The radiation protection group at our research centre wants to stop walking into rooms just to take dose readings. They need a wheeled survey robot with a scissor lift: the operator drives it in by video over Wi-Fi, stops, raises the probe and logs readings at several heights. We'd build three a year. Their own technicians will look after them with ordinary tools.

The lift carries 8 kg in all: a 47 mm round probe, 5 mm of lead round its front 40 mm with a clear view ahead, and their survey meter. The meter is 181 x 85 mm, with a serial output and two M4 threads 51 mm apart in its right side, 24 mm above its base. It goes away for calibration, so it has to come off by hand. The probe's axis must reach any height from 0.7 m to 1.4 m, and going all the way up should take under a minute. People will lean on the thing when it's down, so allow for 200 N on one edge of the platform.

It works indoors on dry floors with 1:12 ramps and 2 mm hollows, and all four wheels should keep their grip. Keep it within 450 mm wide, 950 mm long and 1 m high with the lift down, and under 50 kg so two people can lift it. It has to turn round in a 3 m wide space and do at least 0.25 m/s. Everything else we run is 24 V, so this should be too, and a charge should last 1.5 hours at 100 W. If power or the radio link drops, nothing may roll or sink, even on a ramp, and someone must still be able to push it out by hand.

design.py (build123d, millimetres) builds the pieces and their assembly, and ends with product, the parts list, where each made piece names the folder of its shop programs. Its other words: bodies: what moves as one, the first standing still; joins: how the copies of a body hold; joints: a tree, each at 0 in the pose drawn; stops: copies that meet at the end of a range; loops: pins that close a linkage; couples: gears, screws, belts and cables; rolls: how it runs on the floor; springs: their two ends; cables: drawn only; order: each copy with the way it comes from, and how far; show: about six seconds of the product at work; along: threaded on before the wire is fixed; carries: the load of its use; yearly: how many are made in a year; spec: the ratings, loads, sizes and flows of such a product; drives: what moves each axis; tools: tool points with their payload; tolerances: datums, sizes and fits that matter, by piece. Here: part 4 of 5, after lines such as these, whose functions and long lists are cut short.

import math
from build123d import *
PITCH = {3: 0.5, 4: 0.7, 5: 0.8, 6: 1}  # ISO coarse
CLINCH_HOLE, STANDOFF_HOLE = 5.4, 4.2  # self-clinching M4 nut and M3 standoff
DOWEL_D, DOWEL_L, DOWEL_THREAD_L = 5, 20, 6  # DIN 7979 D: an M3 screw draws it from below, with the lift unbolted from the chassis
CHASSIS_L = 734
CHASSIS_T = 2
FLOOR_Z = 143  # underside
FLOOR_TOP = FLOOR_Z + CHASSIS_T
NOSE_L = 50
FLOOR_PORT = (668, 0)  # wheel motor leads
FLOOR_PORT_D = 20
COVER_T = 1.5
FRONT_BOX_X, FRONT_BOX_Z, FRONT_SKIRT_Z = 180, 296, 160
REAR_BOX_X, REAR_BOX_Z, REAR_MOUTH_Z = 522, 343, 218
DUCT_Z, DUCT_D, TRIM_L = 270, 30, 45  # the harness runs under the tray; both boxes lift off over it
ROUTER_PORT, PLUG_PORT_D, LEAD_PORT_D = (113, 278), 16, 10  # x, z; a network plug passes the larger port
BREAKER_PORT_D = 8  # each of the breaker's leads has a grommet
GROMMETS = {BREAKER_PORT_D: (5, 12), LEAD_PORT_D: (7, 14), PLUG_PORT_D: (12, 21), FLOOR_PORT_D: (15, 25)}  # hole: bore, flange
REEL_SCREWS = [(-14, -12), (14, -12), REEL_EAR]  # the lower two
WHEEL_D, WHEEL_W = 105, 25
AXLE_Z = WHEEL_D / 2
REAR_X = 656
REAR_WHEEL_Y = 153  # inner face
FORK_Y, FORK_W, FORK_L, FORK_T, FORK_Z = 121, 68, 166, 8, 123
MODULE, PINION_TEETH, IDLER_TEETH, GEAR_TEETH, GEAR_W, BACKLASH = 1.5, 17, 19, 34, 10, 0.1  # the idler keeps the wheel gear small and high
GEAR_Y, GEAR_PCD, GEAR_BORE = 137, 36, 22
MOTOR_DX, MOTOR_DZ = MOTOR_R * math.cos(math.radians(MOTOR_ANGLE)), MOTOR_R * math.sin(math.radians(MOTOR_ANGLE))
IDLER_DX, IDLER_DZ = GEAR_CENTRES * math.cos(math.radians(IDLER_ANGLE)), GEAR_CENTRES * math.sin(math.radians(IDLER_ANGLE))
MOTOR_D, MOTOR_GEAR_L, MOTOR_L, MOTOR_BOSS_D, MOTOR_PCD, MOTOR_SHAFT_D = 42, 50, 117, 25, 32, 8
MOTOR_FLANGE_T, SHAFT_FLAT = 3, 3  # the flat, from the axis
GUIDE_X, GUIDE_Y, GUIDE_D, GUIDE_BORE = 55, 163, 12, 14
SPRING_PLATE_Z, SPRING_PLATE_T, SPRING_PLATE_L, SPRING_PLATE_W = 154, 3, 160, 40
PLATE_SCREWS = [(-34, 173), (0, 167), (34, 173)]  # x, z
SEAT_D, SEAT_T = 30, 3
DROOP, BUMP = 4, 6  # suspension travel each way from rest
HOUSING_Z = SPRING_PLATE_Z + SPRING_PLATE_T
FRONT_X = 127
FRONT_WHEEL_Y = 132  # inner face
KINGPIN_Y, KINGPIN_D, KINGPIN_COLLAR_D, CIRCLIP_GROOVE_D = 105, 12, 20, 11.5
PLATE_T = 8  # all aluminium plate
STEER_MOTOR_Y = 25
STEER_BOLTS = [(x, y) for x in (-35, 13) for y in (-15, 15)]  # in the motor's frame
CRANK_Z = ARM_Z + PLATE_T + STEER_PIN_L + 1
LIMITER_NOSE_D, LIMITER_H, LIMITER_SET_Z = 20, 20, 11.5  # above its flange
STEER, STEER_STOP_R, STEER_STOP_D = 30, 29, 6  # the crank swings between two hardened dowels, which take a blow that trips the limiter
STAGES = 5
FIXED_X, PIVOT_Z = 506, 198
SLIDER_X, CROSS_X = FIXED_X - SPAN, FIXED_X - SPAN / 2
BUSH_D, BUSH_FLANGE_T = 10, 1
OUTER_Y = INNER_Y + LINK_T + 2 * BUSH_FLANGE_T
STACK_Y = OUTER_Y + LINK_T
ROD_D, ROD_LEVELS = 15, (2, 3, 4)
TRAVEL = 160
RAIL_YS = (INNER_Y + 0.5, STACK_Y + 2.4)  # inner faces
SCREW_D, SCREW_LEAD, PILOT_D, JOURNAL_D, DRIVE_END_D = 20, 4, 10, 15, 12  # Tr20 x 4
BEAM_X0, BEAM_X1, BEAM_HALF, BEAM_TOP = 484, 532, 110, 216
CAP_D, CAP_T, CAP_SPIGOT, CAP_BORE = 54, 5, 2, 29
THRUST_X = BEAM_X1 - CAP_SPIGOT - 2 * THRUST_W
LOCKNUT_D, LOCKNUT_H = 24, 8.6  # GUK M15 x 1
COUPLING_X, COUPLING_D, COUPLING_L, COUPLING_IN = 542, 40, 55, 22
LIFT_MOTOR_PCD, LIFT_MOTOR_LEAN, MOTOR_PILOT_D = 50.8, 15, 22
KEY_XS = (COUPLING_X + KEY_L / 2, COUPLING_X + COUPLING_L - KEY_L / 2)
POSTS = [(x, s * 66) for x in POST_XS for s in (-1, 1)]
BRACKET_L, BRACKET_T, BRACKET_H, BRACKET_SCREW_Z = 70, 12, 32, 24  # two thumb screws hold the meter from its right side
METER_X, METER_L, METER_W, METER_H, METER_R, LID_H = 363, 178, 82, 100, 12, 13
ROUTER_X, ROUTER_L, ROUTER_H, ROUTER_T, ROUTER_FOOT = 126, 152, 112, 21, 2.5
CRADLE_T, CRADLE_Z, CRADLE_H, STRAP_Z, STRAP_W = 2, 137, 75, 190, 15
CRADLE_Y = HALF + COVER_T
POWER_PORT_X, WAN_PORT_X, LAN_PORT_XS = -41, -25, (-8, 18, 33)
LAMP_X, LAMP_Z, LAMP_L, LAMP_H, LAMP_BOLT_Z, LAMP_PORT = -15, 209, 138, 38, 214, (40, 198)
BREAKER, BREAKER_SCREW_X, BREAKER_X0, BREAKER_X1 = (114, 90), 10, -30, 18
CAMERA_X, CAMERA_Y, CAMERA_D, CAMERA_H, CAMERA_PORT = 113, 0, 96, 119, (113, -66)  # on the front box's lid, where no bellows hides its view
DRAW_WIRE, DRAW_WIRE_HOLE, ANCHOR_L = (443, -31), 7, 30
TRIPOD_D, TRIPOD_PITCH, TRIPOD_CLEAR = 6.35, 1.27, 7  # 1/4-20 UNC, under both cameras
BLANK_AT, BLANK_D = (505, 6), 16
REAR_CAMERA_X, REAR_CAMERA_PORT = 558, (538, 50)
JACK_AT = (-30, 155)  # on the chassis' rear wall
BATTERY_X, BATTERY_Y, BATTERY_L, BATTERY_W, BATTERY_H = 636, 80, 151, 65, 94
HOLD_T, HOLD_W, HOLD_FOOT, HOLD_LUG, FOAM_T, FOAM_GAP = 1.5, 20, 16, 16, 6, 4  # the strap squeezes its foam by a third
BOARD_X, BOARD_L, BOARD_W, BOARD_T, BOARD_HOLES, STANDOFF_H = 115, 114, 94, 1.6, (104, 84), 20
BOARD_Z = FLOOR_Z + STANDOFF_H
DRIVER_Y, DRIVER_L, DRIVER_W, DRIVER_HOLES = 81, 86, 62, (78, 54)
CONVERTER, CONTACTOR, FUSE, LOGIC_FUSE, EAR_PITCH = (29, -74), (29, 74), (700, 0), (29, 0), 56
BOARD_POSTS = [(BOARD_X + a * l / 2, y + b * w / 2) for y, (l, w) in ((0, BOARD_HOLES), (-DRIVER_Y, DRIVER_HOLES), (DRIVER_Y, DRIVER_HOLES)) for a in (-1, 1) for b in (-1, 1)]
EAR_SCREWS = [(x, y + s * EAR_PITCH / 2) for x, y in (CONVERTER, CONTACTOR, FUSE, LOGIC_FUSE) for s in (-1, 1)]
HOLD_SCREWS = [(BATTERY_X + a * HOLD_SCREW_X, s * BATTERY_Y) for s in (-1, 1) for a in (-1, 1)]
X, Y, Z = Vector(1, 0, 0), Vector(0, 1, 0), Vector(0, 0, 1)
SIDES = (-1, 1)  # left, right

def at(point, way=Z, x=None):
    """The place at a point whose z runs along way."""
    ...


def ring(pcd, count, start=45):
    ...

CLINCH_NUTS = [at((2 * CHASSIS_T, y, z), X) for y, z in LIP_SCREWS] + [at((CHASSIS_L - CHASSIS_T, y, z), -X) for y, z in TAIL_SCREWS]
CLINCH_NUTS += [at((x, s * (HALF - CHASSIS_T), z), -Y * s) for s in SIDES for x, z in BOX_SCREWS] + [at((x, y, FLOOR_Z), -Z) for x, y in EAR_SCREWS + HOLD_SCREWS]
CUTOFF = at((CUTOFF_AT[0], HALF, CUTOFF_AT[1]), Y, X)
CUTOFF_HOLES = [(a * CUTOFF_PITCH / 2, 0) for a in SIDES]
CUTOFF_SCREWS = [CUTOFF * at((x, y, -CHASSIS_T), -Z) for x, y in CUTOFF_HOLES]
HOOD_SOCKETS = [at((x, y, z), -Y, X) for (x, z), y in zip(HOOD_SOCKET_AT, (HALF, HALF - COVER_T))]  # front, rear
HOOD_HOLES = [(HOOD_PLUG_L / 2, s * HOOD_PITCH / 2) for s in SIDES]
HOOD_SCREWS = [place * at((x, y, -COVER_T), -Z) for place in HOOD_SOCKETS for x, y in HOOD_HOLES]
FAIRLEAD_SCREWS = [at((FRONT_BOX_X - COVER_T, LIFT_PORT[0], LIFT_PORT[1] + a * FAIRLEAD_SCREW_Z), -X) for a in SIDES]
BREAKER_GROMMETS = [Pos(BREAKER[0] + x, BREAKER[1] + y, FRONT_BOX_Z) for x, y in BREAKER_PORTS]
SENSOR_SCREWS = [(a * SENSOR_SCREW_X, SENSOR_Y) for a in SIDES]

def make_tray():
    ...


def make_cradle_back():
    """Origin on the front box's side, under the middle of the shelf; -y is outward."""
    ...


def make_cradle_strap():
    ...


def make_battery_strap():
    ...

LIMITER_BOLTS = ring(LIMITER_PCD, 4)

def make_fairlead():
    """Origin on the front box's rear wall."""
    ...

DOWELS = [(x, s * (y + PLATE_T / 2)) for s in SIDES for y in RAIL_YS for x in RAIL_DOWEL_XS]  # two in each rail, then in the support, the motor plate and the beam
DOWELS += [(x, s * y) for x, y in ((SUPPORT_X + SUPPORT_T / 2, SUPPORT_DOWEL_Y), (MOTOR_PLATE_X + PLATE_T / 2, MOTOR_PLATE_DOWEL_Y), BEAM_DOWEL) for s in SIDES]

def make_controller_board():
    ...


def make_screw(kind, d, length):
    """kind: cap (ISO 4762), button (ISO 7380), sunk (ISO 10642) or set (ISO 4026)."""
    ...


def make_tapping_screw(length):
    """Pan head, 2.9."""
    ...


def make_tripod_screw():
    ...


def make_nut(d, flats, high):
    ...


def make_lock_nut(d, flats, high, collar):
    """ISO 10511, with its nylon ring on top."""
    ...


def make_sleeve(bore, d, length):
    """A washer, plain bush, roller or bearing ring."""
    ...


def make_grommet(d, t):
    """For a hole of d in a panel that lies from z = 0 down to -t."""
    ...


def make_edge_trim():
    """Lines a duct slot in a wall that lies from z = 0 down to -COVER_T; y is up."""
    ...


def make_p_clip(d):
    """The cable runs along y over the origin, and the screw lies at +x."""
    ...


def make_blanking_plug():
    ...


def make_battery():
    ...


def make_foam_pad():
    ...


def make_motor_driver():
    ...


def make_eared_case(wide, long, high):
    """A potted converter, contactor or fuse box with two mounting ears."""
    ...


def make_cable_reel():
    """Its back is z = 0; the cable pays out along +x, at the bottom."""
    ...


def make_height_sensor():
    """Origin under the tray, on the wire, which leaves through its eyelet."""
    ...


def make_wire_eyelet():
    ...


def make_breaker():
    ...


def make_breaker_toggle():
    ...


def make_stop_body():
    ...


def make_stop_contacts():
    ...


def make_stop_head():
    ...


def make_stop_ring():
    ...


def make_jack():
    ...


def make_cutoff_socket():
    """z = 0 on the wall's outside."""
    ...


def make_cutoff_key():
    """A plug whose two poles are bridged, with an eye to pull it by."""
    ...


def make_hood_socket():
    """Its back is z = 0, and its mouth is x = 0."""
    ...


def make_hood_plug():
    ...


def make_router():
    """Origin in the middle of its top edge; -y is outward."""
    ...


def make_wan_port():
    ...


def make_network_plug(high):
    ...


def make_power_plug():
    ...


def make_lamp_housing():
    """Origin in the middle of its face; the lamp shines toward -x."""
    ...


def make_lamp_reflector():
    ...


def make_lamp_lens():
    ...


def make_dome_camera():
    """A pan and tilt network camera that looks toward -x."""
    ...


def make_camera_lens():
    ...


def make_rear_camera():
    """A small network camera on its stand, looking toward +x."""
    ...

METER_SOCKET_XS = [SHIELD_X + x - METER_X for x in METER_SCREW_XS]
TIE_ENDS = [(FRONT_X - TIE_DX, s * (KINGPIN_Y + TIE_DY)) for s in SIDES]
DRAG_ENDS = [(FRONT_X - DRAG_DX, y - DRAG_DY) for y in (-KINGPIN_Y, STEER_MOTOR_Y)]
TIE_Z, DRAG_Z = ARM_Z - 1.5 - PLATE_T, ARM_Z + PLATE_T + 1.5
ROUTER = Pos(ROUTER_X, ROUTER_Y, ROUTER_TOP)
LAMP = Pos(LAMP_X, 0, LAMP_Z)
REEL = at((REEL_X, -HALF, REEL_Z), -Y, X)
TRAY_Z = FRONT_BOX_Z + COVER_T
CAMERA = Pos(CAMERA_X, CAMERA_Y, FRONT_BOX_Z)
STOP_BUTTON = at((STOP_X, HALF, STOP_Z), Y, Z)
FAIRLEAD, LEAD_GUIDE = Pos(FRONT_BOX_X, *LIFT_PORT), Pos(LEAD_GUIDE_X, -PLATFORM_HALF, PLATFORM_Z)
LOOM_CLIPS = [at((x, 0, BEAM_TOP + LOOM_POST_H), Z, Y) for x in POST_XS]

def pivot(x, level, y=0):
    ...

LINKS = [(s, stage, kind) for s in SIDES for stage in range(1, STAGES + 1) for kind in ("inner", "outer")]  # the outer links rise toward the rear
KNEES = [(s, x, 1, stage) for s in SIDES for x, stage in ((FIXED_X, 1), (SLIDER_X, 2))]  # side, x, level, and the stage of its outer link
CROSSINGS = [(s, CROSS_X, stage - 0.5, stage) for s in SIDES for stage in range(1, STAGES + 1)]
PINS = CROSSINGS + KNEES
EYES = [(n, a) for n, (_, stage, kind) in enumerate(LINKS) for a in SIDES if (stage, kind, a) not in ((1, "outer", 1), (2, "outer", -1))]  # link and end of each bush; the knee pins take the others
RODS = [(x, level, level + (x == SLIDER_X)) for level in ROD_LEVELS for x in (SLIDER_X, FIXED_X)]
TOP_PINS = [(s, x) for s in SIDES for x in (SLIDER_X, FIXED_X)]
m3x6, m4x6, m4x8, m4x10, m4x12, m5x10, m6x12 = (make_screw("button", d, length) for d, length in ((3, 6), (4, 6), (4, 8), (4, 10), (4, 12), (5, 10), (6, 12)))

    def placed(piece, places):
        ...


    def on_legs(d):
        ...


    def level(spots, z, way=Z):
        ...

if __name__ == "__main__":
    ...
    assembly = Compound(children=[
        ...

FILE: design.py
        *placed(make_p_clip(25), LOOM_CLIPS),  # Loom clip
        *placed(m5x10, [clip * on_legs(25) for clip in LOOM_CLIPS]),  # Loom clip screw
        Pos(0, 0, 0) * make_tray(),  # Tray-1
        *placed(m4x8, level(POSTS, TRAY_Z)),  # Tray screw
        Pos(*DRAW_WIRE, FRONT_BOX_Z) * make_height_sensor(),  # Height sensor-1
        Pos(*DRAW_WIRE, FRONT_BOX_Z) * make_wire_eyelet(),  # Wire eyelet-1
        *placed(m4x8, [Pos(*DRAW_WIRE, TRAY_Z) * Pos(x, y, 0) for x, y in SENSOR_SCREWS]),  # Sensor screw
        CAMERA * make_dome_camera(),  # Dome camera-1
        CAMERA * at((7 - CAMERA_D / 2, 0, CAMERA_H / 2), -X) * make_camera_lens(),  # Camera lens-1
        *placed(make_tripod_screw(), [at((CAMERA_X, CAMERA_Y, FRONT_BOX_Z - COVER_T), -Z), at((REAR_CAMERA_X, 0, REAR_BOX_Z - COVER_T), -Z)]),  # Camera screw
        Pos(REAR_CAMERA_X, 0, REAR_BOX_Z) * make_rear_camera(),  # Rear camera-1
        Pos(ROUTER_X, -CRADLE_Y, CRADLE_Z) * make_cradle_back(),  # Cradle back-1
        Pos(ROUTER_X, -CRADLE_Y - CRADLE_T, STRAP_Z) * make_cradle_strap(),  # Cradle strap-1
        ROUTER * make_router(),  # Router-1
        ROUTER * Pos(WAN_PORT_X, 0, 0) * make_wan_port(),  # Router port-1
        ROUTER * Pos(POWER_PORT_X, 0, 0) * make_power_plug(),  # Power plug-1
        *placed(make_network_plug(11), [ROUTER * Pos(x, 0, 0) for x in LAN_PORT_XS[::2]]),  # Network plug
        ROUTER * Pos(LAN_PORT_XS[1], 0, 0) * make_network_plug(23),  # Booted plug-1
        LAMP * make_lamp_housing(),  # Lamp housing-1
        LAMP * make_lamp_reflector(),  # Lamp reflector-1
        LAMP * make_lamp_lens(),  # Lamp lens-1
        at((NOSE_L + COVER_T, 0, LAMP_BOLT_Z), X) * m6x12,  # Lamp screw-1
        at((NOSE_L - 2, 0, LAMP_BOLT_Z), -X) * make_lock_nut(6, 10, 5.2, 1.8),  # Lamp nut-1
        REEL * make_cable_reel(),  # Cable reel-1
        *placed(m4x10, [REEL * Pos(x, y, COVER_T) for x, y in REEL_SCREWS]),  # Reel screw
        Pos(*BREAKER, FRONT_BOX_Z) * make_breaker(),  # Breaker-1
        Pos(*BREAKER, FRONT_BOX_Z) * make_breaker_toggle(),  # Breaker toggle-1
        *placed(m4x10, level([(BREAKER[0] + a * BREAKER_SCREW_X, BREAKER[1]) for a in SIDES], FRONT_BOX_Z - COVER_T, -Z)),  # Breaker screw
        STOP_BUTTON * make_stop_body(),  # Stop button-1
        STOP_BUTTON * make_stop_head(),  # Stop button head-1
        STOP_BUTTON * Pos(0, 0, 2 - COVER_T) * make_stop_ring(),  # Stop button ring-1
        STOP_BUTTON * make_stop_contacts(),  # Stop contacts-1
        at((CHASSIS_L, *JACK_AT), X) * make_jack(),  # Charging socket-1
        at((CHASSIS_L - CHASSIS_T, *JACK_AT), -X, Y) * make_nut(8, 13, 4),  # Socket nut-1
        CUTOFF * make_cutoff_socket(),  # Disconnect socket-1
        CUTOFF * make_cutoff_key(),  # Disconnect key-1
        *placed(m3x6, CUTOFF_SCREWS),  # Disconnect screw
        *placed(make_hood_socket(), HOOD_SOCKETS),  # Hood socket
        *placed(make_hood_plug(), HOOD_SOCKETS),  # Hood plug
        *placed(m3x6, HOOD_SCREWS),  # Hood socket screw
        *placed(make_edge_trim(), [at((FRONT_BOX_X, 0, DUCT_Z), X, Y), at((REAR_BOX_X, 0, DUCT_Z), -X, -Y)]),  # Edge trim
        *placed(make_grommet(PLUG_PORT_D, COVER_T), [at((ROUTER_PORT[0], -CRADLE_Y, ROUTER_PORT[1]), -Y), Pos(*CAMERA_PORT, FRONT_BOX_Z), Pos(*REAR_CAMERA_PORT, REAR_BOX_Z)]),  # Port grommet

        Pos(*FLOOR_PORT, FLOOR_TOP) * make_grommet(FLOOR_PORT_D, CHASSIS_T),  # Floor grommet-1
        at((NOSE_L, *LAMP_PORT), -X) * make_grommet(LEAD_PORT_D, COVER_T),  # Lamp grommet-1
        *placed(make_grommet(BREAKER_PORT_D, COVER_T), BREAKER_GROMMETS),  # Breaker grommet
        FAIRLEAD * make_fairlead(),  # Fairlead-1
        *placed(make_tapping_screw(9.5), FAIRLEAD_SCREWS),  # Fairlead screw
        Pos(*BLANK_AT, TRAY_Z) * make_blanking_plug(),  # Blanking plug-1

        *placed(make_battery(), [Pos(BATTERY_X, s * BATTERY_Y, FLOOR_TOP) for s in SIDES]),  # Battery
        *placed(make_foam_pad(), [Pos(BATTERY_X, s * BATTERY_Y, FLOOR_TOP + BATTERY_H + FOAM_GAP) for s in SIDES]),  # Battery pad
        *placed(make_battery_strap(), [Pos(BATTERY_X, s * BATTERY_Y, FLOOR_TOP) for s in SIDES]),  # Battery strap
        *placed(m4x6, level(HOLD_SCREWS, FLOOR_TOP + HOLD_T)),  # Strap screw
        Pos(BOARD_X, 0, BOARD_Z) * make_controller_board(),  # Controller board-1
        *placed(make_motor_driver(), [Pos(BOARD_X, s * DRIVER_Y, BOARD_Z) for s in SIDES]),  # Motor driver
        *placed(make_sleeve(3, STANDOFF_HOLE, STANDOFF_H), level(BOARD_POSTS, FLOOR_Z)),  # Board standoff
        *placed(make_screw("cap", 3, 6), level(BOARD_POSTS, BOARD_Z + BOARD_T)),  # Board screw
        Pos(*CONVERTER, FLOOR_TOP) * make_eared_case(34, 44, 20),  # Converter-1
        Pos(*CONTACTOR, FLOOR_TOP) * make_eared_case(30, 42, 30),  # Contactor-1
        Pos(*FUSE, FLOOR_TOP) * make_eared_case(22, 42, 26),  # Fuse box-1
        Pos(*LOGIC_FUSE, FLOOR_TOP) * make_eared_case(16, 42, 26),  # Logic fuse-1
        *placed(m4x6, level(EAR_SCREWS, FLOOR_TOP + 2)),  # Ear screw
    ])


# ---------------------------------------------------------------- product
def of(name, *numbers):
    return [f"{name}-{n}" for n in numbers]


def every(name, count):
    return of(name, *range(1, count + 1))


def pair(name, n, each=2):
    """The copies of side n (1 left, 2 right), where each side has so many."""
    return of(name, *range((n - 1) * each + 1, n * each + 1))


def made(folder, material, finish):
    return {"folder": folder, "material": material, "finish": finish}


def bought(name, material, finish, grams, *threads):
    return {"bought": name, "material": material, "finish": finish, "grams": grams, **({"threads": list(threads)} if threads else {})}


def thread(male, d, start, end, pitch=None):
    return {"male": male, "d": d, "pitch": pitch or PITCH[d], "from": list(start), "to": list(end)}


def sockets(d, spots, z0, z1):
    return [thread(False, d, (x, y, z0), (x, y, z1)) for x, y in spots]


ALU, STEEL, SHEET, INOX, HARD = "aluminium 6061-T6", "mild steel S235", "aluminium 5052-H32", "stainless steel 304", "stainless steel 420"
ACETAL, TUBE, GEAR_STEEL = "acetal (POM)", "aluminium 6063-T6", "steel C45"
ORANGE, BLUE, TAN, BLACK, BRIGHT = "#e8440e paint", "#1768b4 paint", "#b8854c paint", "black plastic", "stainless steel"
WHEEL_MOTOR = "planetary gear motor 42 mm, 24 V, 110 rpm, 2.7 N m, with encoder and power-off brake 24 V 4 W with hand release, 3 N m at the output"
STEERING_MOTOR = "worm gear motor 24 V 10 rpm, 3.5 N m, 58 x 40, shaft 8 mm, with angle sensor"
LIFT_UNIT = "worm gear motor 24 V 60 rpm, 10 N m, 120 W, shaft 12 mm, with encoder"
LEAD_SET = "lead screw set Tr20 x 4 with bronze flange nut, ends machined"
METER_UNIT, LAMP_UNIT, ROUTER_UNIT = "portable survey meter with RS-232 output, USB port and its own cells", "LED work lamp 24 V 18 W", "Wi-Fi router 5 V 5 W"
DOME_UNIT, BREAKER_UNIT, STOP_UNIT = "pan and tilt network camera 5 V 5 W", "circuit breaker switch 32 V 16 A", "emergency stop button 22 mm, 40 mm head, twist release, 1 NC"
PROBE_UNIT, THRUST_UNIT = "scintillation probe 47 mm", "angular contact ball bearing 7202 B, 15 x 35 x 11"
SENSOR_UNIT, USB_LEAD = "draw-wire sensor 1250 mm, 5 V, potentiometer output", "USB lead, type B to type A, 0.5 m"
HOOD_PAIR = "keyed two-pole connector 30 A"
LINED = "mild steel strip with sintered bronze and PTFE lining"
SMALL_BUSH = bought("flanged composite bush 8 x 10 x 7.5, flange 15", LINED, "bronze", 2.33)
M5_WASHER = bought("large or penny washer ISO7093 M5, 15 x 1, zinc steel", "steel", "zinc steel", 1.2)
M6_WASHER = bought("large or penny washer ISO7093 M6, 18 x 1.6, zinc steel", "steel", "zinc steel", 2.8)
TRIPOD_SOCKET = thread(False, TRIPOD_D, (0, 0, 0), (0, 0, 9), TRIPOD_PITCH)
SCREWS = {
    "ISO7380 M3x6": ["Disconnect screw", "Hood socket screw"], "ISO7380 M3x12": ["Crank screw"],
    "ISO7380 M4x6": ["Strap screw", "Ear screw"], "ISO7380 M4x8": ["Nose screw", "Front box screw", "Rear box screw", "Tray screw", "Lead clip screw", "Lead guide screw", "Sensor screw"],
    "ISO7380 M4x10": ["Apron screw", "Reel screw", "Breaker screw", "Post screw", "Back screw", "Web screw"], "ISO7380 M4x12": ["Wheel motor screw", "Steering motor screw"],
    "ISO7380 M5x10": ["Axle screw", "Loom clip screw"], "ISO7380 M5x16": ["Payload screw"],
    "ISO7380 M6x10": ["Lift bolt"], "ISO7380 M6x12": ["Side block screw", "Guide screw", "Kingpin screw", "Lamp screw", "Stop post screw"], "ISO7380 M6x25": ["Stay screw"],
    "ISO4762 M3x6": ["Board screw"], "ISO4762 M3x10": ["Limit switch screw"], "ISO4762 M4x12": ["Cap screw"], "ISO4762 M4x25": ["Gear screw"], "ISO4762 M4x35": ["Pinch screw"],
    "ISO4762 M5x8": ["Pivot screw"], "ISO4762 M5x16": ["Arm screw"], "ISO4762 M5x20": ["Flange screw"],
    "ISO4762 M6x8": ["Target screw"], "ISO4762 M6x12": ["Spring plate screw"], "ISO4762 M6x16": ["Lift motor screw"], "ISO4762 M6x35": ["Axle bolt"],
    "ISO10642 M4x10": ["Bracket screw"], "ISO10642 M4x20": ["Clamp screw"], "ISO10642 M4x16": ["Base screw", "Shield screw"], "ISO10642 M6x20": ["Beam screw"], "ISO4026 M4x6": ["Set screw"], "ISO4026 M4x12": ["Stub set screw"], "ISO4026 M5x10": ["Coupling set screw"],
    "ISO10511 M4": ["Apron nut", "Pinch nut"], "ISO7040 M6": ["Lamp nut"], "ISO4035 M6": ["Steering locknut"], "ISO4035 M8x1": ["Socket nut"],
    "ROD M6x25": ["Stay stud"], "TAPPING 2.9x16": ["Case screw"], "TAPPING 2.9x9.5": ["Fairlead screw"],
    "CLINCH M4": ["Clinch nut"], "STANDOFF M3x20": ["Board standoff"], "JACK 5.5x2.1": ["Charging socket"], "BEARING 6001": ["Wheel bearing inner", "Wheel bearing outer"],
}
SCREW_FINISH = {"Spring plate screw": "blackened steel", "Target screw": "blackened steel", "Sensor screw": "blackened steel", "Post screw": "brass", "Back screw": "brass"}

pieces = {
    "Chassis": made("chassis", STEEL, ORANGE), "Apron": made("apron", STEEL, ORANGE), "Side block": made("side_block", ALU, ORANGE),
    "Nose cover": made("nose_cover", SHEET, BLUE), "Front box": made("front_box", SHEET, BLUE), "Rear box": made("rear_box", SHEET, BLUE), "Tray": made("tray", SHEET, "black paint"),
    "Cradle back": made("cradle_back", SHEET, BLUE), "Cradle strap": made("cradle_strap", SHEET, BLUE), "Battery strap": made("battery_strap", SHEET, "aluminium"),
    "Hub": made("hub", ALU, "aluminium"), "Bearing spacer": made("bearing_spacer", INOX, BRIGHT),
    "Tread": made("tread", "TPU", "#962820 plastic"),
    "Rear axle": made("rear_axle", HARD, BRIGHT), "Stub axle": made("stub_axle", HARD, BRIGHT), "Fork": made("fork", ALU, "aluminium"),
    "Pinion": made("pinion", GEAR_STEEL, "blackened steel"), "Idler": made("idler", GEAR_STEEL, "blackened steel"), "Wheel gear": made("wheel_gear", GEAR_STEEL, "blackened steel"),
    "Idler pin": made("idler_pin", HARD, BRIGHT), "Gear case": made("gear_case", "PA12", BLACK), "Gear cover": made("gear_cover", "PA12", BLACK), "Spring plate": made("spring_plate", INOX, BRIGHT),
    "Guide housing": made("guide_housing", INOX, BRIGHT), "Guide pin": made("guide_pin", HARD, BRIGHT), "Spring": made("spring", "spring steel", "blackened steel"),
    "Axle plate": made("axle_plate", ALU, "aluminium"), "Axle web": made("axle_web", ALU, "aluminium"), "Axle block": made("axle_block", ALU, "aluminium"), "Kingpin": made("kingpin", HARD, BRIGHT), "Knuckle": made("knuckle", ALU, "aluminium"),
    "Steering arm": made("steering_arm", ALU, "aluminium"), "Tie bar": made("tie_bar", ALU, "aluminium"), "Drag link": made("drag_link", ALU, "aluminium"), "Steering crank": made("steering_crank", GEAR_STEEL, "blackened steel"),
    "Lift base": made("lift_base", ALU, "aluminium"), "Slide rail": made("slide_rail", ALU, "aluminium"), "Pivot beam": made("pivot_beam", ALU, "aluminium"), "Screw support": made("screw_support", ALU, "aluminium"),
    "Bearing cap": made("bearing_cap", ALU, "aluminium"), "Crosshead": made("crosshead", ALU, "aluminium"), "Crosshead pin": made("crosshead_pin", HARD, BRIGHT), "Motor plate": made("motor_plate", ALU, "aluminium"),
    "Stop post": made("stop_post", ALU, "aluminium"), "Stay": made("stay", INOX, BRIGHT),
    "Link": made("link", HARD, BRIGHT), "Pivot pin": made("pivot_pin", HARD, BRIGHT), "Knee pin": made("knee_pin", HARD, BRIGHT), "Platform pin": made("platform_pin", HARD, BRIGHT), "Cross rod": made("cross_rod", HARD, BRIGHT),
    "Platform": made("platform", ALU, "aluminium"), "Payload plate": made("payload_plate", ALU, "aluminium"), "Shield pad": made("shield_pad", ACETAL, BLACK),
    "Shield casing": made("shield_casing", TUBE, TAN), "Shield post": made("shield_post", INOX, BRIGHT), "Shield back": made("shield_back", SHEET, TAN),
    "Probe clamp": made("probe_clamp", ACETAL, BLACK), "Probe collar": made("probe_collar", ACETAL, BLACK), "Meter bracket": made("meter_bracket", ALU, "aluminium"),
    "Fairlead": made("fairlead", "PA12", BLACK), "Lead guide": made("lead_guide", "PA12", BLACK), "Controller board": made("controller_board", "FR4", "green plastic"),

    **{name: {"bought": size} | ({"finish": SCREW_FINISH.get(name, BRIGHT)} if "ISO" in size else {}) for size, names in SCREWS.items() for name in names},
    "Axle washer": M5_WASHER, "Pivot washer": M5_WASHER, "Guide washer": M6_WASHER, "Kingpin washer": M6_WASHER, "Stop post washer": M6_WASHER, "Link bush": SMALL_BUSH, "Steering bush": SMALL_BUSH,
    "Knuckle bush": bought("flanged composite bush 12 x 14 x 12, flange 20", LINED, "bronze", 4.88),
    "Support bush": bought("flanged composite bush 10 x 12 x 12, flange 18", LINED, "bronze", 4.1),
    "Centre bush": bought("flanged composite bush 10 x 12 x 9, flange 18", LINED, "bronze", 3.39),
    "Idler bush": bought("wrapped composite bush 8 x 10 x 10", LINED, "bronze", 2.12),
    "Guide bush": bought("wrapped composite bush 12 x 14 x 25", LINED, "bronze", 7.6),
    "Base roller": bought("flanged sintered bush 8 x 12 x 8, flange 16 x 2", "sintered bronze", "bronze", 4.48),
    "Inner roller": bought("sintered bush 10 x 12 x 8", "sintered bronze", "bronze", 1.8),
    "Platform roller": bought("sintered bush 8 x 12 x 16", "sintered bronze", "bronze", 6.6),
    "Dowel": bought("pull dowel pin 5 m6 x 20 with M3 thread and air flat, DIN 7979 D", "hardened steel, 60 HRC", "steel", 2.7, thread(False, 3, (0, 0, 0), (0, 0, DOWEL_THREAD_L))),
    "Steering stop": bought("hardened dowel pin 6 m6 x 20, steel, ISO 8734", "hardened steel, 60 HRC", "steel", 4.44),
    "Kingpin circlip": bought("shaft circlip DIN 471 12 x 1, groove 11.5 x 1.1", "spring steel", "blackened steel", 0.5) | {"flexible": True},
    "Steering shoulder screw": bought("shoulder screw 8 x 10, M6, ISO 7379, 12.9", "steel", "steel", 11, thread(True, 6, (0, 0, -11), (0, 0, 0))),
    "Foot shoulder screw": bought("shoulder screw 8 x 25, M6, ISO 7379, 12.9", "steel", "steel", 17, thread(True, 6, (0, 0, -11), (0, 0, 0))),
    "Thrust bearing outer": bought(THRUST_UNIT, "bearing steel", "steel", 28), "Thrust bearing inner": bought(THRUST_UNIT, "bearing steel", "steel", 17),
    "Bearing locknut": bought("self-locking bearing nut GUK M15 x 1", "steel", "zinc steel", 14, thread(False, JOURNAL_D, (0, 0, 0), (0, 0, LOCKNUT_H), 1)),
    "Tray post": bought("hexagon standoff M4 x 80, male-female, 7 across flats", "steel", "zinc steel", 26, thread(True, 4, (0, 0, -8), (0, 0, 0)), thread(False, 4, (0, 0, 80), (0, 0, 70))),
    "Loom post": bought("hexagon standoff M5 x 40, male-female, 8 across flats", "brass", "brass", 18, thread(True, 5, (0, 0, -8), (0, 0, 0)), thread(False, 5, (0, 0, 40), (0, 0, 30))),
    "Wire anchor": bought("hexagon standoff M4 x 30, male-female, 7 across flats", "brass", "nickel", 10, thread(True, 4, (0, 0, -8), (0, 0, 0)), thread(False, 4, (0, 0, 30), (0, 0, 20))),
    **{name: bought("parallel key DIN6885 A 4 x 4 x 20, steel C45", "steel C45", "steel", 2.4) for name in ("Screw key", "Motor key")},
    "Meter screw": bought("knurled thumb screw M4 x 20, with collar, head 16 x 9.5", "stainless steel 303", BRIGHT, 9.3, thread(True, 4, (0, 0, -20), (0, 0, 0))),
    "Collar screw": bought("set screw M4 x 8 with a nylon tip", "stainless steel", BRIGHT, 0.6, thread(True, 4, (0, 0, -8), (0, 0, 0))),
    "Spring net": bought("protective mesh sleeve for 25 to 30 mm, cut to length", "LDPE", "#a01e32 plastic", 0.6) | {"flexible": True},

    "Wheel gearbox": bought(WHEEL_MOTOR, "steel and zinc", "blackened steel", 350, *sockets(4, ring(MOTOR_PCD, 4), 0, -8)),
    "Wheel motor flange": bought(WHEEL_MOTOR, "aluminium", "aluminium", 10), "Wheel brake": bought(WHEEL_MOTOR, "steel", "black paint", 145), "Wheel encoder": bought(WHEEL_MOTOR, "PA6", BLACK, 17),
    "Wheel motor": bought(WHEEL_MOTOR, "steel", "black paint", 325), "Wheel motor shaft": bought(WHEEL_MOTOR, "steel C45", "steel", 12),
    "Steering gearbox": bought(STEERING_MOTOR, "zinc alloy", "zinc", 240, *sockets(4, STEER_BOLTS, 0, -6)),
    "Steering motor": bought(STEERING_MOTOR, "steel", "nickel", 160), "Steering motor shaft": bought(STEERING_MOTOR, "steel", "steel", 19),
    "Torque limiter": bought("ball-detent torque limiter 3 to 7 N m, set to 5, one engaged position, bore 8 with flat", "steel", "blackened steel", 150,
                             *sockets(3, LIMITER_BOLTS, 0, -6), thread(False, 4, (LIMITER_NOSE_D / 2, 0, LIMITER_SET_Z), (SHAFT_FLAT, 0, LIMITER_SET_Z))),
    "Lift gearbox": bought(LIFT_UNIT, "aluminium die casting", "aluminium", 620, *sockets(6, ring(LIFT_MOTOR_PCD, 3, 90), 0, -12)),
    "Lift motor": bought(LIFT_UNIT, "steel", "black paint", 950), "Lift motor shaft": bought(LIFT_UNIT, "steel", "steel", 40),
    "Coupling": bought("jaw coupling 40 x 55, sintered steel hubs, keyed bores 12, 17 N m, 34 N m peak", "sintered steel", "steel", 350,
                       *[thread(False, 5, (COUPLING_D / 2, 0, x - COUPLING_X), (DRIVE_END_D / 2, 0, x - COUPLING_X)) for x in KEY_XS]),
    "Lead screw": bought(LEAD_SET, "steel C45", "steel", 710, thread(True, JOURNAL_D, (0, 0, BEAM_X1 - CAP_SPIGOT - 2), (0, 0, COUPLING_X - 1.5), 1)),
    "Lead nut": bought(LEAD_SET, "bronze", "bronze", 240),
    "Height sensor": bought(SENSOR_UNIT, "PBT", BLACK, 120, *sockets(4, SENSOR_SCREWS, 0, -9)), "Wire eyelet": bought(SENSOR_UNIT, "brass", "nickel", 1),
    "Wire end": bought("crimped wire end with an M4 stud", "brass", "nickel", 5, thread(True, 4, (0, 0, -7), (0, 0, 0))),
    "Limit switch": bought("inductive limit switch 5 to 30 V, NC, top sensing, 4 mm range", "PBT", "yellow plastic", 15),

    "Battery": bought("LiFePO4 battery 12.8 V 10 Ah for use in series, with 20 A protection board and thermistor, 151 x 65 x 94", "ABS", BLACK, 1200),
    "Battery pad": bought("self-adhesive foam strip 20 x 6", "foam", "black foam", 1.5),
    "Motor driver": bought("dual motor driver module 24 V, 2 x 10 A, PWM and DIR inputs, settable current limits, current sense outputs", "FR4", "red plastic", 55),
    "Converter": bought("potted DC-DC converter 24 V to 5 V 5 A", "aluminium", "aluminium", 60), "Contactor": bought("contactor relay 40 A, coil 24 V 2 W", "PA6", BLACK, 55),
    "Fuse box": bought("two-way blade fuse box 32 V, with 20 A and 3 A fuses", "PA6", BLACK, 25), "Logic fuse": bought("blade fuse holder 32 V with 3 A fuse", "PA6", BLACK, 18),
    "Breaker": bought(BREAKER_UNIT, "PA6", "#eadfce plastic", 30, *sockets(4, [(a * BREAKER_SCREW_X, 0) for a in SIDES], 0, 10)), "Breaker toggle": bought(BREAKER_UNIT, "PA6", BLACK, 1),
    "Disconnect socket": bought("XT60 panel socket 30 A, with two M3 nuts in its flange", "PA6", "yellow plastic", 9, *sockets(3, CUTOFF_HOLES, 0, 4)), "Disconnect key": bought("XT60 loop key 30 A", "PA6", "red plastic", 8),
    "Hood socket": bought(f"{HOOD_PAIR}, socket with two M3 mounting wings", "PC", BLACK, 10, *sockets(3, HOOD_HOLES, 0, 6)), "Hood plug": bought(f"{HOOD_PAIR}, cable plug", "PC", "red plastic", 7),
    "Stop button": bought(STOP_UNIT, "PA6", BLACK, 14, thread(True, 22, (0, 0, -13), (0, 0, -0.5), 1.5)), "Stop button head": bought(STOP_UNIT, "PA6", "red plastic", 14),
    "Stop button ring": bought(STOP_UNIT, "PA6", "grey plastic", 4, thread(False, 22, (0, 0, -8), (0, 0, -2), 1.5)), "Stop contacts": bought(STOP_UNIT, "PA6", "grey plastic", 17),
    "Router": bought(ROUTER_UNIT, "ABS", BLACK, 228), "Router port": bought(ROUTER_UNIT, "ABS", "yellow plastic", 2),
    "Power plug": bought("DC plug 5.5 x 2.1", "PVC", BLACK, 4), "Network plug": bought("RJ45 plug", "PC", "clear", 2), "Booted plug": bought("RJ45 plug with boot", "PVC", "#e6dcc3 plastic", 3),
    "Spare plug": bought(USB_LEAD, "PVC", BLACK, 9), "USB plug": bought(USB_LEAD, "PVC", BLACK, 6), "Data plug": bought("circular push-pull plug, two poles", "brass", BLACK, 15),
    "Lamp housing": bought(LAMP_UNIT, "aluminium die casting", "black paint", 250), "Lamp reflector": bought(LAMP_UNIT, "PC", "chrome", 20),
    "Lamp lens": bought(LAMP_UNIT, "PC", "clear", 7),
    "Dome camera": bought(DOME_UNIT, "ABS", BLACK, 380, TRIPOD_SOCKET), "Camera lens": bought(DOME_UNIT, "glass", "dark grey plastic", 5),
    "Rear camera": bought("network camera 5 V 2 W on its stand", "ABS", "#f2dede plastic", 110, TRIPOD_SOCKET),
    "Camera screw": bought("button head screw 1/4-20 UNC x 5/16", "stainless steel", BRIGHT, 4, thread(True, TRIPOD_D, (0, 0, -8), (0, 0, 0), TRIPOD_PITCH)),
    "Cable reel": bought("spring-return cable reel, 2.5 m of two-core cable", "ABS", BLACK, 150, *sockets(4, REEL_SCREWS, 0, -10)),
    "Blanking plug": bought("domed rubber blanking plug for a 16 mm hole", "rubber", "#e6dcc3 rubber", 2) | {"flexible": True},
    "Left tape": bought("black cloth tape 22 wide", "fabric", BLACK, 1), "Right tape": bought("black cloth tape 22 wide", "fabric", BLACK, 1),
    **{name: bought(f"rubber grommet for {'an' if d == 8 else 'a'} {d} mm hole, {d} x {GROMMETS[d][0]}, {t} mm panel", "rubber", "black rubber", grams) | {"flexible": True}
       for name, d, t, grams in (("Port grommet", PLUG_PORT_D, COVER_T, 1.38), ("Floor grommet", FLOOR_PORT_D, CHASSIS_T, 1.99), ("Lamp grommet", LEAD_PORT_D, COVER_T, 0.68), ("Breaker grommet", BREAKER_PORT_D, COVER_T, 0.5))},
    "Edge trim": bought("rubber edge trim for a 1.5 mm panel, cut to length", "rubber", "black rubber", 4) | {"flexible": True},
    "Loom clip": bought("nylon P-clip 25 mm, 12 wide, M5, black", "PA6", BLACK, 2.26), "Lead clip": bought("nylon P-clip 4 mm, 10 wide, M4, black", "PA6", BLACK, 0.55) | {"flexible": True},

    "Lead liner": bought("cast lead collimator cup, 5 mm wall", "lead", "black paint", 3420),  # a shielding foundry casts it to order
    "Probe": bought(PROBE_UNIT, "aluminium", "#2a201e paint", 600), "Probe plug": bought(PROBE_UNIT, "brass", BLACK, 15),
    "Meter can": bought(METER_UNIT, "aluminium", TAN, 1050, *[thread(False, 4, (x, METER_W / 2, BRACKET_SCREW_Z), (x, METER_W / 2 - 10, BRACKET_SCREW_Z)) for x in METER_SOCKET_XS]), "Meter lid": bought(METER_UNIT, "aluminium", TAN, 300),
    "Meter bezel": bought(METER_UNIT, "ABS", BLACK, 60), "Meter handle": bought(METER_UNIT, "aluminium", "black paint", 130), "Meter plug": bought(METER_UNIT, "brass", BLACK, 20),
    "Meter switch": bought(METER_UNIT, "brass", "nickel", 3), "Meter latch": bought(METER_UNIT, "stainless steel", BRIGHT, 20),
    "Meter card": bought("self-adhesive calibration card 40 x 25", "PVC", "#d8649a plastic", 0.5), "Shield bumper": bought("self-adhesive rubber pad 22 x 18 x 2", "rubber", "black rubber", 1),
}

# ---- What moves
NAMES = {-1: "left", 1: "right"}
PIN_COPIES = every("Pivot pin", len(CROSSINGS)) + every("Knee pin", len(KNEES))


def link(s, stage, kind):
    return f"{NAMES[s]} {kind} link {stage}"


def link_copies(s, stage, kind):
    """The link, and what is pressed into it."""
    n = LINKS.index((s, stage, kind))
    pins = [copy for copy, (side, _, _, k) in zip(PIN_COPIES, PINS) if (side, k) == (s, stage)]
    return [f"Link-{n + 1}", *[f"Link bush-{k}" for k, eye in enumerate(EYES, 1) if eye[0] == n], *(pins if kind == "outer" else of("Centre bush", n // 2 + 1))]


def retainer(*numbers):
    return of("Pivot washer", *numbers) + of("Pivot screw", *numbers)


def wheel_copies(n):
    return [f"Hub-{n}", f"Tread-{n}", *pair("Wheel bearing outer", n)]


def motor_copies(n):
    return [f"Wheel {part}-{n}" for part in ("gearbox", "motor flange", "motor", "brake", "encoder")]


def axle_copies(n):
    return [*pair("Wheel bearing inner", n), f"Bearing spacer-{n}", f"Axle washer-{n}", f"Axle screw-{n}"]


def hinge(name, parent, point, axis, **more):
    return {"name": name, "type": "hinge", "on": parent, "moves": name, "at": list(point), "axis": list(axis), **more}


ROD_END, TOP_END = len(PINS), len(PINS) + 2 * len(RODS)  # where their washers and screws begin
bodies = {
    "chassis": ["Chassis-1"],
    "lift": ["Crosshead-1", "Target screw-1", "Lead nut-1", *every("Flange screw", 4), *every("Crosshead pin", 2)],
    "lift screw": ["Lead screw-1", "Screw key-1", "Coupling-1", "Motor key-1", "Lift motor shaft-1", "Bearing locknut-1", *every("Thrust bearing inner", 2), *every("Coupling set screw", 2)],
    **{link(*k): link_copies(*k) for k in LINKS},
    "platform": ["Platform-1", "Payload plate-1", "Shield casing-1", "Lead liner-1", "Shield back-1", "Probe clamp-1", "Pinch screw-1", "Pinch nut-1", "Probe-1", "Probe plug-1", "Probe collar-1", "Collar screw-1", "Spare plug-1",
                 "Lead guide-1", "Lead guide screw-1", *every("Lead clip", 2), *every("Lead clip screw", 2), "Wire anchor-1", "Wire end-1", "Data plug-1", "USB plug-1", "Meter bracket-1", *every("Bracket screw", 2),
                 "Meter can-1", "Meter lid-1", "Meter bezel-1", "Meter card-1", "Meter handle-1", "Meter plug-1", *every("Meter switch", 2), *every("Meter latch", 2), *every("Meter screw", 2), *every("Payload screw", 4),
                 "Shield bumper-1", *every("Shield pad", 2), *every("Shield screw", 4), *every("Shield post", 2), *every("Post screw", 4), *every("Back screw", 2), *every("Clamp screw", 3)],
    "steering": ["Steering crank-1", "Torque limiter-1", *every("Crank screw", 4), "Steering motor shaft-1", "Set screw-3", "Steering shoulder screw-4", "Steering locknut-4"],
    "tie bar": ["Tie bar-1", *pair("Steering bush", 1)],
    "drag link": ["Drag link-1", *pair("Steering bush", 2)],
}
for n, (s, _, _, stage) in enumerate(PINS, 1):
    bodies[link(s, stage, "outer")] += retainer(n)
for n, (_, _, stage) in enumerate(RODS, 1):
    bodies[link(-1, stage, "outer")] += of("Cross rod", n) + retainer(ROD_END + n, ROD_END + len(RODS) + n)
for n, (s, x) in enumerate(TOP_PINS, 1):
    bodies[link(s, STAGES, "inner") if x == SLIDER_X else "platform"] += of("Platform pin", n) + retainer(TOP_END + n) + of("Platform roller", (n + 1) // 2) * (x == SLIDER_X)

joints = [
    {"name": "lift", "type": "slide", "on": "chassis", "moves": "lift", "at": pivot(SLIDER_X, 0), "axis": [1, 0, 0], "range": [0, TRAVEL]},
    hinge("lift screw", "chassis", pivot(THRUST_X, 0), X),
    hinge("steering", "chassis", (FRONT_X, STEER_MOTOR_Y, CRANK_Z + LIMITER_H), Z, range=[-STEER, STEER]),
]
loops, stops, springs = [], [{"joint": "lift", "at": end, "between": ["Crosshead-1", stop]} for end, stop in ((0, "Screw support-1"), (TRAVEL, "Stop post-1"))], []
stops += [{"joint": "steering", "at": a * STEER, "between": ["Steering crank-1", stop]} for a, stop in zip(SIDES, every("Steering stop", 2))]
couples = [{"follows": "lift screw", "drive": "lift", "ratio": -360 / SCREW_LEAD, "between": ["Lead screw-1", "Lead nut-1"], "unit": True}]
for n, s in enumerate(SIDES, 1):
    side, y = NAMES[s], s * (OUTER_Y - BUSH_FLANGE_T)
    bodies |= {
        f"{side} fork": [f"Fork-{n}", *motor_copies(n), f"Rear axle-{n}", f"Bearing spacer-{n + 4}", *axle_copies(n), *pair("Wheel motor screw", n, 4), *pair("Guide pin", n), *pair("Spring net", n),
                         f"Idler pin-{n}", f"Gear case-{n}", f"Gear cover-{n}", *pair("Case screw", n, 4),
                         *[c for name in ("Guide washer", "Guide screw") for c in pair(name, n) + pair(name, n + 2)]],
        f"{side} rear wheel": [*wheel_copies(n), f"Wheel gear-{n}", *pair("Gear screw", n, 4)],
        f"{side} pinion": [f"Pinion-{n}", f"Wheel motor shaft-{n}", f"Set screw-{n}"],
        f"{side} idler": [f"Idler-{n}", f"Idler bush-{n}"],
        f"{side} inner roller": [f"Inner roller-{n}"], f"{side} outer roller": [f"Base roller-{n}"],
        f"{side} knuckle": [f"Knuckle-{n}", f"Steering arm-{n}", f"Stub axle-{n}", f"Stub set screw-{n}", *pair("Knuckle bush", n), *pair("Arm screw", n), *axle_copies(n + 2),
                            *[c for name in ("Steering shoulder screw", "Steering locknut") for c in of(name, n) + of(name, 3) * (s < 0)]],
        f"{side} front wheel": wheel_copies(n + 2),
    }
    joints += [
        {"name": f"{side} suspension", "type": "slide", "on": "chassis", "moves": f"{side} fork", "at": [REAR_X, s * GUIDE_Y, HOUSING_Z], "axis": [0, 0, 1], "range": [-DROOP, BUMP]},  # below 0 the wheel follows a dip
        hinge(f"{side} rear wheel", f"{side} fork", (REAR_X, s * (REAR_WHEEL_Y + WHEEL_W / 2), AXLE_Z), -Y),
        hinge(f"{side} pinion", f"{side} fork", (REAR_X + s * MOTOR_DX, s * FORK_Y, AXLE_Z + MOTOR_DZ), -Y),
        hinge(f"{side} idler", f"{side} fork", (REAR_X + s * IDLER_DX, s * (GEAR_Y + GEAR_W / 2), AXLE_Z + IDLER_DZ), -Y),
        *[hinge(f"{side} {kind} roller", "lift", pivot(SLIDER_X, 0, s * (rail + PLATE_T / 2)), Y) for kind, rail in zip(("inner", "outer"), RAIL_YS)],
        hinge(f"{side} knuckle", "chassis", (FRONT_X, s * KINGPIN_Y, AXLE_Z), Z),
        hinge(f"{side} front wheel", f"{side} knuckle", (FRONT_X, s * (FRONT_WHEEL_Y + WHEEL_W / 2), AXLE_Z), -Y),
    ]
    couples += [{"follows": f"{side} idler", "drive": f"{side} rear wheel", "ratio": -GEAR_TEETH / IDLER_TEETH, "between": [f"Idler-{n}", f"Wheel gear-{n}"]},
                {"follows": f"{side} pinion", "drive": f"{side} idler", "ratio": -IDLER_TEETH / PINION_TEETH, "between": [f"Pinion-{n}", f"Idler-{n}"]}]
    stops += [{"joint": f"{side} suspension", "at": -DROOP, "between": [f"Guide washer-{2 * n + 4}", f"Guide housing-{2 * n}"]},
              {"joint": f"{side} suspension", "at": BUMP, "between": [f"Guide pin-{2 * n}", f"Guide housing-{2 * n}"]}]
    springs += [{"copy": copy, "from": ["chassis", [REAR_X + s * a * GUIDE_X, s * GUIDE_Y, SPRING_PLATE_Z]], "to": [f"{side} fork", [REAR_X + s * a * GUIDE_X, s * GUIDE_Y, FORK_Z + SEAT_T]]}
                for copy, a in zip(pair("Spring", n), SIDES)]
    for stage in range(1, STAGES + 1):
        joints += [hinge(link(s, stage, "outer"), link(s, stage - 1, "inner") if stage > 1 else "lift", pivot(SLIDER_X, stage - 1, y), Y),
                   hinge(link(s, stage, "inner"), link(s, stage - 1, "outer") if stage > 1 else "chassis", pivot(FIXED_X, stage - 1, y), Y)]
        loops += [{"between": [link(s, stage, "outer"), link(s, stage, "inner")], "at": pivot(CROSS_X, stage - 0.5, y), "axis": [0, 1, 0]}]
    loops += [{"between": ["platform", link(s, STAGES, "inner")], "at": pivot(SLIDER_X, STAGES, y), "axis": [0, 1, 0], "type": "slot", "along": [1, 0, 0]}]
joints += [
    hinge("platform", link(-1, STAGES, "outer"), pivot(FIXED_X, STAGES, -STACK_Y), Y),
    hinge("tie bar", "left knuckle", (*TIE_ENDS[0], TIE_Z + PLATE_T / 2), Z),
    hinge("drag link", "steering", (*DRAG_ENDS[1], DRAG_Z + PLATE_T / 2), Z),
]
loops += [
    {"between": ["platform", link(1, STAGES, "outer")], "at": pivot(FIXED_X, STAGES, STACK_Y), "axis": [0, 1, 0]},
    {"between": ["tie bar", "right knuckle"], "at": [*TIE_ENDS[1], TIE_Z + PLATE_T / 2], "axis": [0, 0, 1]},
    {"between": ["drag link", "left knuckle"], "at": [*DRAG_ENDS[0], DRAG_Z + PLATE_T / 2], "axis": [0, 0, 1]},
]

joins = [  # bushes and dowels are sold a few hundredths over their H7 bores, and drawn at the bore's size
    *[[part, "Chassis-1", "press"] for part in every("Clinch nut", len(CLINCH_NUTS)) + every("Board standoff", len(BOARD_POSTS))],
    ["Edge trim-1", "Front box-1", "glue"], ["Edge trim-2", "Rear box-1", "glue"],
    *[[grommet, panel, "snap"] for grommet, panel in zip([*every("Port grommet", 3), "Lamp grommet-1", "Floor grommet-1"], ("Front box-1", "Front box-1", "Rear box-1", "Front box-1", "Chassis-1"))],
    *[[grommet, "Front box-1", "snap"] for grommet in every("Breaker grommet", 2)],
    *[[part, eye, "press"] for eye, *parts in (link_copies(*k) for k in LINKS) for part in parts],
    *[[dowel, "Lift base-1", "press"] for dowel in every("Dowel", len(DOWELS))], *[[stop, "Axle plate-1", "press"] for stop in every("Steering stop", 2)],
    *[[plug, "Meter can-1", "press"] for plug in ("Data plug-1", "USB plug-1")],
    *[[f"Wheel bearing outer-{n}", f"Hub-{(n + 1) // 2}", "press"] for n in range(1, 9)],
    *[[f"{a}-{n}", f"{b}-{n}", how] for a, b, how, count in (("Tread", "Hub", "overmould", 4), ("Guide bush", "Guide housing", "press", 4), ("Stub axle", "Knuckle", "press", 2), ("Battery pad", "Battery strap", "glue", 2),
                                                              ("Idler pin", "Fork", "press", 2), ("Idler bush", "Idler", "press", 2), ("Spring net", "Guide pin", "rests", 4)) for n in range(1, count + 1)],
    *[[f"Knuckle bush-{n}", f"Knuckle-{(n + 1) // 2}", "press"] for n in range(1, 5)],
    *[[f"Steering bush-{n}", "Tie bar-1" if n < 3 else "Drag link-1", "press"] for n in range(1, 5)],
    *[[pin, "Crosshead-1", "press"] for pin in every("Crosshead pin", 2)],
    *[[plug, "Router-1", "press"] for plug in ("Power plug-1", "Network plug-1", "Network plug-2", "Booted plug-1")],  # a sprung contact holds the first, a latch each of the others
    ["Disconnect key-1", "Disconnect socket-1", "press"], *[[f"Hood plug-{n}", f"Hood socket-{n}", "press"] for n in (1, 2)],  # their sprung contacts hold them
    *[[tape, "Front box-1", "glue"] for tape in ("Left tape-1", "Right tape-1")], ["Meter card-1", "Meter bezel-1", "glue"], ["Shield bumper-1", "Shield casing-1", "glue"],
    ["Support bush-1", "Screw support-1", "press"], ["Probe-1", "Probe clamp-1", "clamp"], ["Router-1", "Cradle back-1", "rests"],
    ["Cradle strap-1", "Cradle back-1", "weld"], *[[f"Guide housing-{n}", f"Spring plate-{(n + 1) // 2}", "weld"] for n in range(1, 5)],  # TIG fillets
]


# ---- Order of assembly
def put(copies, way=None, travel=30):
    step = {"put": [copies] if isinstance(copies, str) else copies}
    return step if way is None else step | {"from": list(way), "travel": travel}


def group(name, *steps):
    return {"group": name, "steps": list(steps)}


def bearing(name, n):
    return [f"{name} outer-{n}", f"{name} inner-{n}"]


def wheel_group(n, out):
    return group(f"wheel {n}", put(f"Hub-{n}"), {"put": [f"Tread-{n}"], "in_place": "poured"}, put(bearing("Wheel bearing", 2 * n - 1), -out), put(f"Bearing spacer-{n}", out), put(bearing("Wheel bearing", 2 * n), out),
                 *([put(f"Wheel gear-{n}", -out), put(pair("Gear screw", n, 4), -out), put(f"Bearing spacer-{n + 4}", out)] if n < 3 else []))


def retain(numbers, way):
    return [put(of("Pivot washer", *numbers), way, 12), put(of("Pivot screw", *numbers), way, 12)]


def lay(s, stage, kind, way):
    return put("@" + link(s, stage, kind), way, 25)


def pinned(s, *spots):
    """Closes the pins or rod ends at these (x, level) of one stack."""
    steps = []
    for spot in spots:
        pins = [n for n, (side, *place, _) in enumerate(PINS, 1) if (side, *place) == (s, *spot)]
        steps += [{"put": [copy], "path": [[0, -s * 20, 0], [-340, 0, 0]]} for copy in retainer(*pins)] or retain([ROD_END + (s > 0) * len(RODS) + rod_at(*spot)], Y * s)
    return steps


def rod_at(x, level):
    return [rod[:2] for rod in RODS].index((x, level)) + 1


def plugged(n):
    """The connector in box n."""
    return [put(f"Hood socket-{n}", -Y), put(pair("Hood socket screw", n), Y, 12), put(f"Hood plug-{n}", -X, 15)]


def doweled(name, dowels, screws, way, travel):
    """Slid into place on the base, then doweled and screwed from below."""
    return [put(name, way, travel), put(of("Dowel", *dowels), -Z), put(of("Base screw", *screws), -Z)]


order = []
for n, s in enumerate(SIDES, 1):
    out, side = Y * s, NAMES[s]
    order += [
        wheel_group(n, out), wheel_group(n + 2, out), group(f"{side} idler", put(f"Idler-{n}"), put(f"Idler bush-{n}", out)),
        group(f"{side} spring plate", put(f"Spring plate-{n}"), put(pair("Guide housing", n), Z), put(pair("Guide bush", n), Z, 40)),
        group(f"{side} rear corner", put(f"Fork-{n}"), put(f"Idler pin-{n}", -out), put([*motor_copies(n), f"Wheel motor shaft-{n}"], -out), put(pair("Wheel motor screw", n, 4), out, 14),
              {"put": [f"Pinion-{n}"], "path": [list(out * 18), [s * 70, 0, 0]]}, put(f"Set screw-{n}", X * s, 12), {"put": [f"@{side} idler"], "path": [list(out * 15), [0, 0, -90]]},
              put(pair("Guide pin", n), Z), put(pair("Guide washer", n), -Z, 15), put(pair("Guide screw", n), -Z, 15),
              {"put": [f"@wheel {n}"], "path": [[-s * 4, 0, -7.5], [0, 0, -100]]}, put(f"Rear axle-{n}", -out, 75), put(f"Axle washer-{n}", out), put(f"Axle screw-{n}", out),
              put(f"Gear case-{n}", X * s, 90), put(f"Gear cover-{n}", -X * s, 90), put(pair("Case screw", n, 4), -out, 20),
              put(pair("Spring", n), Z, 70), put(pair("Spring net", n), Z, 70), put(f"@{side} spring plate", Z, 45), put(pair("Guide washer", n + 2), Z), put(pair("Guide screw", n + 2), Z)),
        group(f"{side} knuckle", put(f"Knuckle-{n}"), put(f"Knuckle bush-{2 * n - 1}", -Z), put(f"Knuckle bush-{2 * n}", Z), put(f"Stub axle-{n}", out), put(f"Stub set screw-{n}", X * s, 20), put(f"Steering arm-{n}", Z), put(pair("Arm screw", n), Z),
              put(f"@wheel {n + 2}", out), put(f"Axle washer-{n + 2}", out), put(f"Axle screw-{n + 2}", out)),
    ]
for s, stage, kind in LINKS:
    first, *pressed = link_copies(s, stage, kind)
    order += [group(link(s, stage, kind), put(first), *[put(part, Y * s * (-1 if kind == "outer" and "bush" in part else 1), 22) for part in pressed])]

# The scissor's left stack grows from the base: every link goes onto a pin or rod that already stands, and is closed before the next. The right one takes all its inner links first, then the outer ones, closed one by one from the top down
scissor = [step for n, s in enumerate(SIDES, 1) for step in (lay(s, 1, "inner", Z), put(f"Foot shoulder screw-{n}", Y * s, 40))]
scissor += [lay(-1, 1, "outer", -Y), *pinned(-1, (CROSS_X, 0.5)), lay(-1, 2, "inner", Y), *pinned(-1, (FIXED_X, 1)), lay(-1, 2, "outer", -Y), *pinned(-1, (SLIDER_X, 1), (CROSS_X, 1.5))]
for k in ROD_LEVELS:
    scissor += [put(f"Cross rod-{rod_at(SLIDER_X, k)}", Y), lay(-1, k + 1, "outer", -Y), *pinned(-1, (SLIDER_X, k)), lay(-1, k + 1, "inner", Y), *pinned(-1, (CROSS_X, k + 0.5)),
                put(f"Cross rod-{rod_at(FIXED_X, k)}", Y), *pinned(-1, (FIXED_X, k))]
scissor += [lay(1, stage, "inner", Y) for stage in range(2, STAGES + 1)]
for stage in range(STAGES, 0, -1):
    scissor += [lay(1, stage, "outer", Y), *pinned(1, (CROSS_X, stage - 0.5), *[(x, k) for x, k in ((SLIDER_X, stage - 1), (FIXED_X, stage)) if 0 < k < STAGES])]

order += [
    group("tie bar", put("Tie bar-1"), put(pair("Steering bush", 1), Z)),
    group("drag link", put("Drag link-1"), put("Steering bush-3", -Z), put("Steering bush-4", Z)),
    group("crank", put("Torque limiter-1"), put("Steering crank-1", Z), put(every("Crank screw", 4), Z, 20)),
    group("front axle", put("Axle plate-1"), put(every("Steering stop", 2), -Z),
          put(["Steering gearbox-1", "Steering motor-1", "Steering motor shaft-1"], Z), put(every("Steering motor screw", 4), -Z), put("@crank", -Z), put("Set screw-3", Y, 110),
          put(every("Kingpin", 2), -Z), put(every("Kingpin washer", 2), Z), put(every("Kingpin screw", 2), Z),
          put("@left knuckle", -Z, 60), put("@right knuckle", -Z, 60), put(every("Kingpin circlip", 2), -Z),
          put("Axle web-1", -X, 70), put(every("Web screw", 3), -X, 15),
          put("@drag link", -X, 40), put("Steering shoulder screw-3", Z), put("Steering shoulder screw-4", -Z), put("@tie bar", -Z), put(pair("Steering shoulder screw", 1), -Z),
          put(of("Steering locknut", 1, 2, 4), Z, 10), put("Steering locknut-3", -Z, 10), put(every("Axle block", 2), Z)),
    group("probe", put(["Probe-1", "Probe plug-1"]), put("Probe collar-1", X, 160), put("Collar screw-1", Z)),
    group("shield", put("Payload plate-1"), put("Wire anchor-1", -Z), put(every("Shield pad", 2), Z), put("Shield casing-1", Z), put(every("Shield screw", 4), Z, 20),
          put("Meter bracket-1", Z), put(every("Bracket screw", 2), -Z, 15), put("Shield bumper-1", Y),
          put("Lead liner-1", -X, 130), put(every("Shield post", 2), -X), put(every("Post screw", 4), Z, 15), put("Shield back-1", X), put(every("Back screw", 2), Z, 15),
          put("Probe clamp-1", X), put(every("Clamp screw", 3), X), put("Pinch screw-1", Y, 40), put("Pinch nut-1", -Y),
          put("Platform-1", -Z, 40), put(every("Payload screw", 4), -Z, 20), put("Lead guide-1", Z), put("Lead guide screw-1", Z),
          *[put(f"{name}-{n}", way) for n, way in ((1, Z), (2, -Z)) for name in ("Lead clip", "Lead clip screw")]),
    group("pivot beam", put("Pivot beam-1"), put(bearing("Thrust bearing", 1), X), put(bearing("Thrust bearing", 2), X), put("Loom post-2", Z),
          put(every("Stop post", 2), -X, 55), put(every("Stop post washer", 2), X, 15), put(every("Stop post screw", 2), X, 15), put(every("Stay stud", 2), -X, 20), put(every("Stay", 2), -X, 20)),
    group("screw support", put("Screw support-1"), put("Support bush-1", -X), put("Loom post-1", Z)),
    group("lift motor", put("Motor plate-1"), put(["Lift gearbox-1", "Lift motor-1", "Lift motor shaft-1"], X), put(every("Lift motor screw", 3), -X), put("Motor key-1", Z, 10)),
    group("crosshead", put("Crosshead-1"), put("Target screw-1", -Z), put(["Lead screw-1", "Lead nut-1"], X, 60), put(every("Flange screw", 4), X)),
    group("tray", put("Tray-1"), put(["Height sensor-1", "Wire eyelet-1"], -Z, 80), put(every("Sensor screw", 2), Z)),
    group("lift", put("Lift base-1"), put(every("Limit switch", 2), Z), put(every("Limit switch screw", 4), Z), put(of("Dowel", 1, 2, 5, 6, 13, 14), Z),
          put(of("Slide rail", 1, 3), Z), put(of("Base screw", 1, 2, 5, 6), -Z), put("@pivot beam", Z), put(every("Beam screw", 4), -Z),
          put("@crosshead", -X, 90), put("Bearing locknut-1", X, 40), put("Bearing cap-1", X, 40), put(every("Cap screw", 4), X), *doweled("@screw support", (9, 10), (9, 10), -X, 30), put(every("Stay screw", 2), -X),
          put("Screw key-1", Z, 10), put("Coupling-1", X), *doweled("@lift motor", (11, 12), (11, 12), X, 30), put(every("Coupling set screw", 2), Z),
          *[put(f"{name}-{n}", Y * s, 40) for n, s in enumerate(SIDES, 1) for name in ("Crosshead pin", "Inner roller")],
          put(every("Loom clip", 2), Z), put(every("Loom clip screw", 2), Z, 15), *scissor,
          *[step for n, s in enumerate(SIDES, 1) for step in (put(f"Base roller-{n}", Y * s), *doweled(f"Slide rail-{2 * n}", (4 * n - 1, 4 * n), (4 * n - 1, 4 * n), Y * s, 30))],
          put(every("Tray post", 4), Z), put("@tray", -X, 350), put(every("Tray screw", 4), Z), put("Blanking plug-1", Z, 10),
          put("@shield", Z, 40),
          *[step for n, s in enumerate(SIDES, 1) for step in (put(f"Platform roller-{n}", Y * s), put(pair("Platform pin", n), Y * s, 40), *retain([TOP_END + 2 * n - 1], -Y * s), *retain([TOP_END + 2 * n], -Y * s))],
          put("Wire end-1", -Z, 12)),
    group("front box", put("Front box-1"), put("Edge trim-1", -Z, 115), put("Port grommet-1", -Y), put("Port grommet-2", Z), put(["Dome camera-1", "Camera lens-1"], Z), put("Camera screw-1", -Z), put("Lamp grommet-1", -X), put("Fairlead-1", X), put(every("Fairlead screw", 2), -X),
          put(every("Breaker grommet", 2), Z, 10), put(["Breaker-1", "Breaker toggle-1"], Z), put(every("Breaker screw", 2), -Z), *plugged(1), put("Cable reel-1", Y), put(every("Reel screw", len(REEL_SCREWS)), -Y),
          put(["Left tape-1", "Right tape-1"], Z - X), put(["Lamp housing-1", "Lamp reflector-1", "Lamp lens-1"], -X), put("Lamp nut-1", Z), put("Lamp screw-1", X)),
    group("rear box", put("Rear box-1"), put("Edge trim-2", -Z, 80), put("Port grommet-3", Z), put("Rear camera-1", Z), put("Camera screw-2", -Z),
          put(["Stop button-1", "Stop button head-1"], Y), put("Stop button ring-1", -Y), put("Stop contacts-1", -Y), *plugged(2)),
    group("cradle", put("Cradle back-1"), put("Cradle strap-1", -Y)),
    *[group(f"strap {n}", put(f"Battery strap-{n}"), put(f"Battery pad-{n}", -Z, 110)) for n in (1, 2)],

    put("Chassis-1"), *[put(f"Clinch nut-{n}", Plane(place).z_dir, 10) for n, place in enumerate(CLINCH_NUTS, 1)], put(every("Board standoff", len(BOARD_POSTS)), -Z),
    put("Apron-1", -X, 60), put(every("Apron screw", 3), -X), put(every("Apron nut", 3), X), put("Floor grommet-1", Z), put("Charging socket-1", X), put("Socket nut-1", -X),
    put("Disconnect socket-1", Y), put(every("Disconnect screw", 2), -Y, 12),
    *[step for n, s in enumerate(SIDES, 1) for step in (put(f"Side block-{n}", Y * s), put(pair("Side block screw", n), -Y * s), put(f"@{NAMES[s]} rear corner", Y * s, 160), put(pair("Spring plate screw", n, len(PLATE_SCREWS)), Y * s))],
    put("@front axle", -Z, 80), put(every("Axle bolt", 4), Z, 45), put("@lift", Z, 60), put(every("Lift bolt", 6), -Z, 15),
    put(every("Battery", 2), Z, 110), put("@strap 1", Z, 110), put("@strap 2", Z, 110), put(every("Strap screw", 4), Z),
    put(["Converter-1", "Contactor-1", "Fuse box-1", "Logic fuse-1"], Z, 45), put(every("Ear screw", len(EAR_SCREWS)), Z), put(["Controller board-1", *every("Motor driver", 2)], Z), put(every("Board screw", 12), Z),
    put("Nose cover-1", Z), put(every("Nose screw", 3), -X), put("@front box", Z, 140), put("@cradle", -Y), put(pair("Front box screw", 1), -Y), put(pair("Front box screw", 2), Y),
    put(["Router-1", "Router port-1"], Z, 80), put(["Power plug-1", "Network plug-1", "Network plug-2", "Booted plug-1"], Z, 15), put("@rear box", Z, 125), put(every("Rear box screw", 4), Z),
    put(of("Rear box screw", 5, 6), X), put("@probe", X, 80), put(["Meter can-1", "Meter lid-1", "Meter bezel-1", "Meter handle-1", "Meter plug-1", *every("Meter switch", 2), *every("Meter latch", 2)], Z),
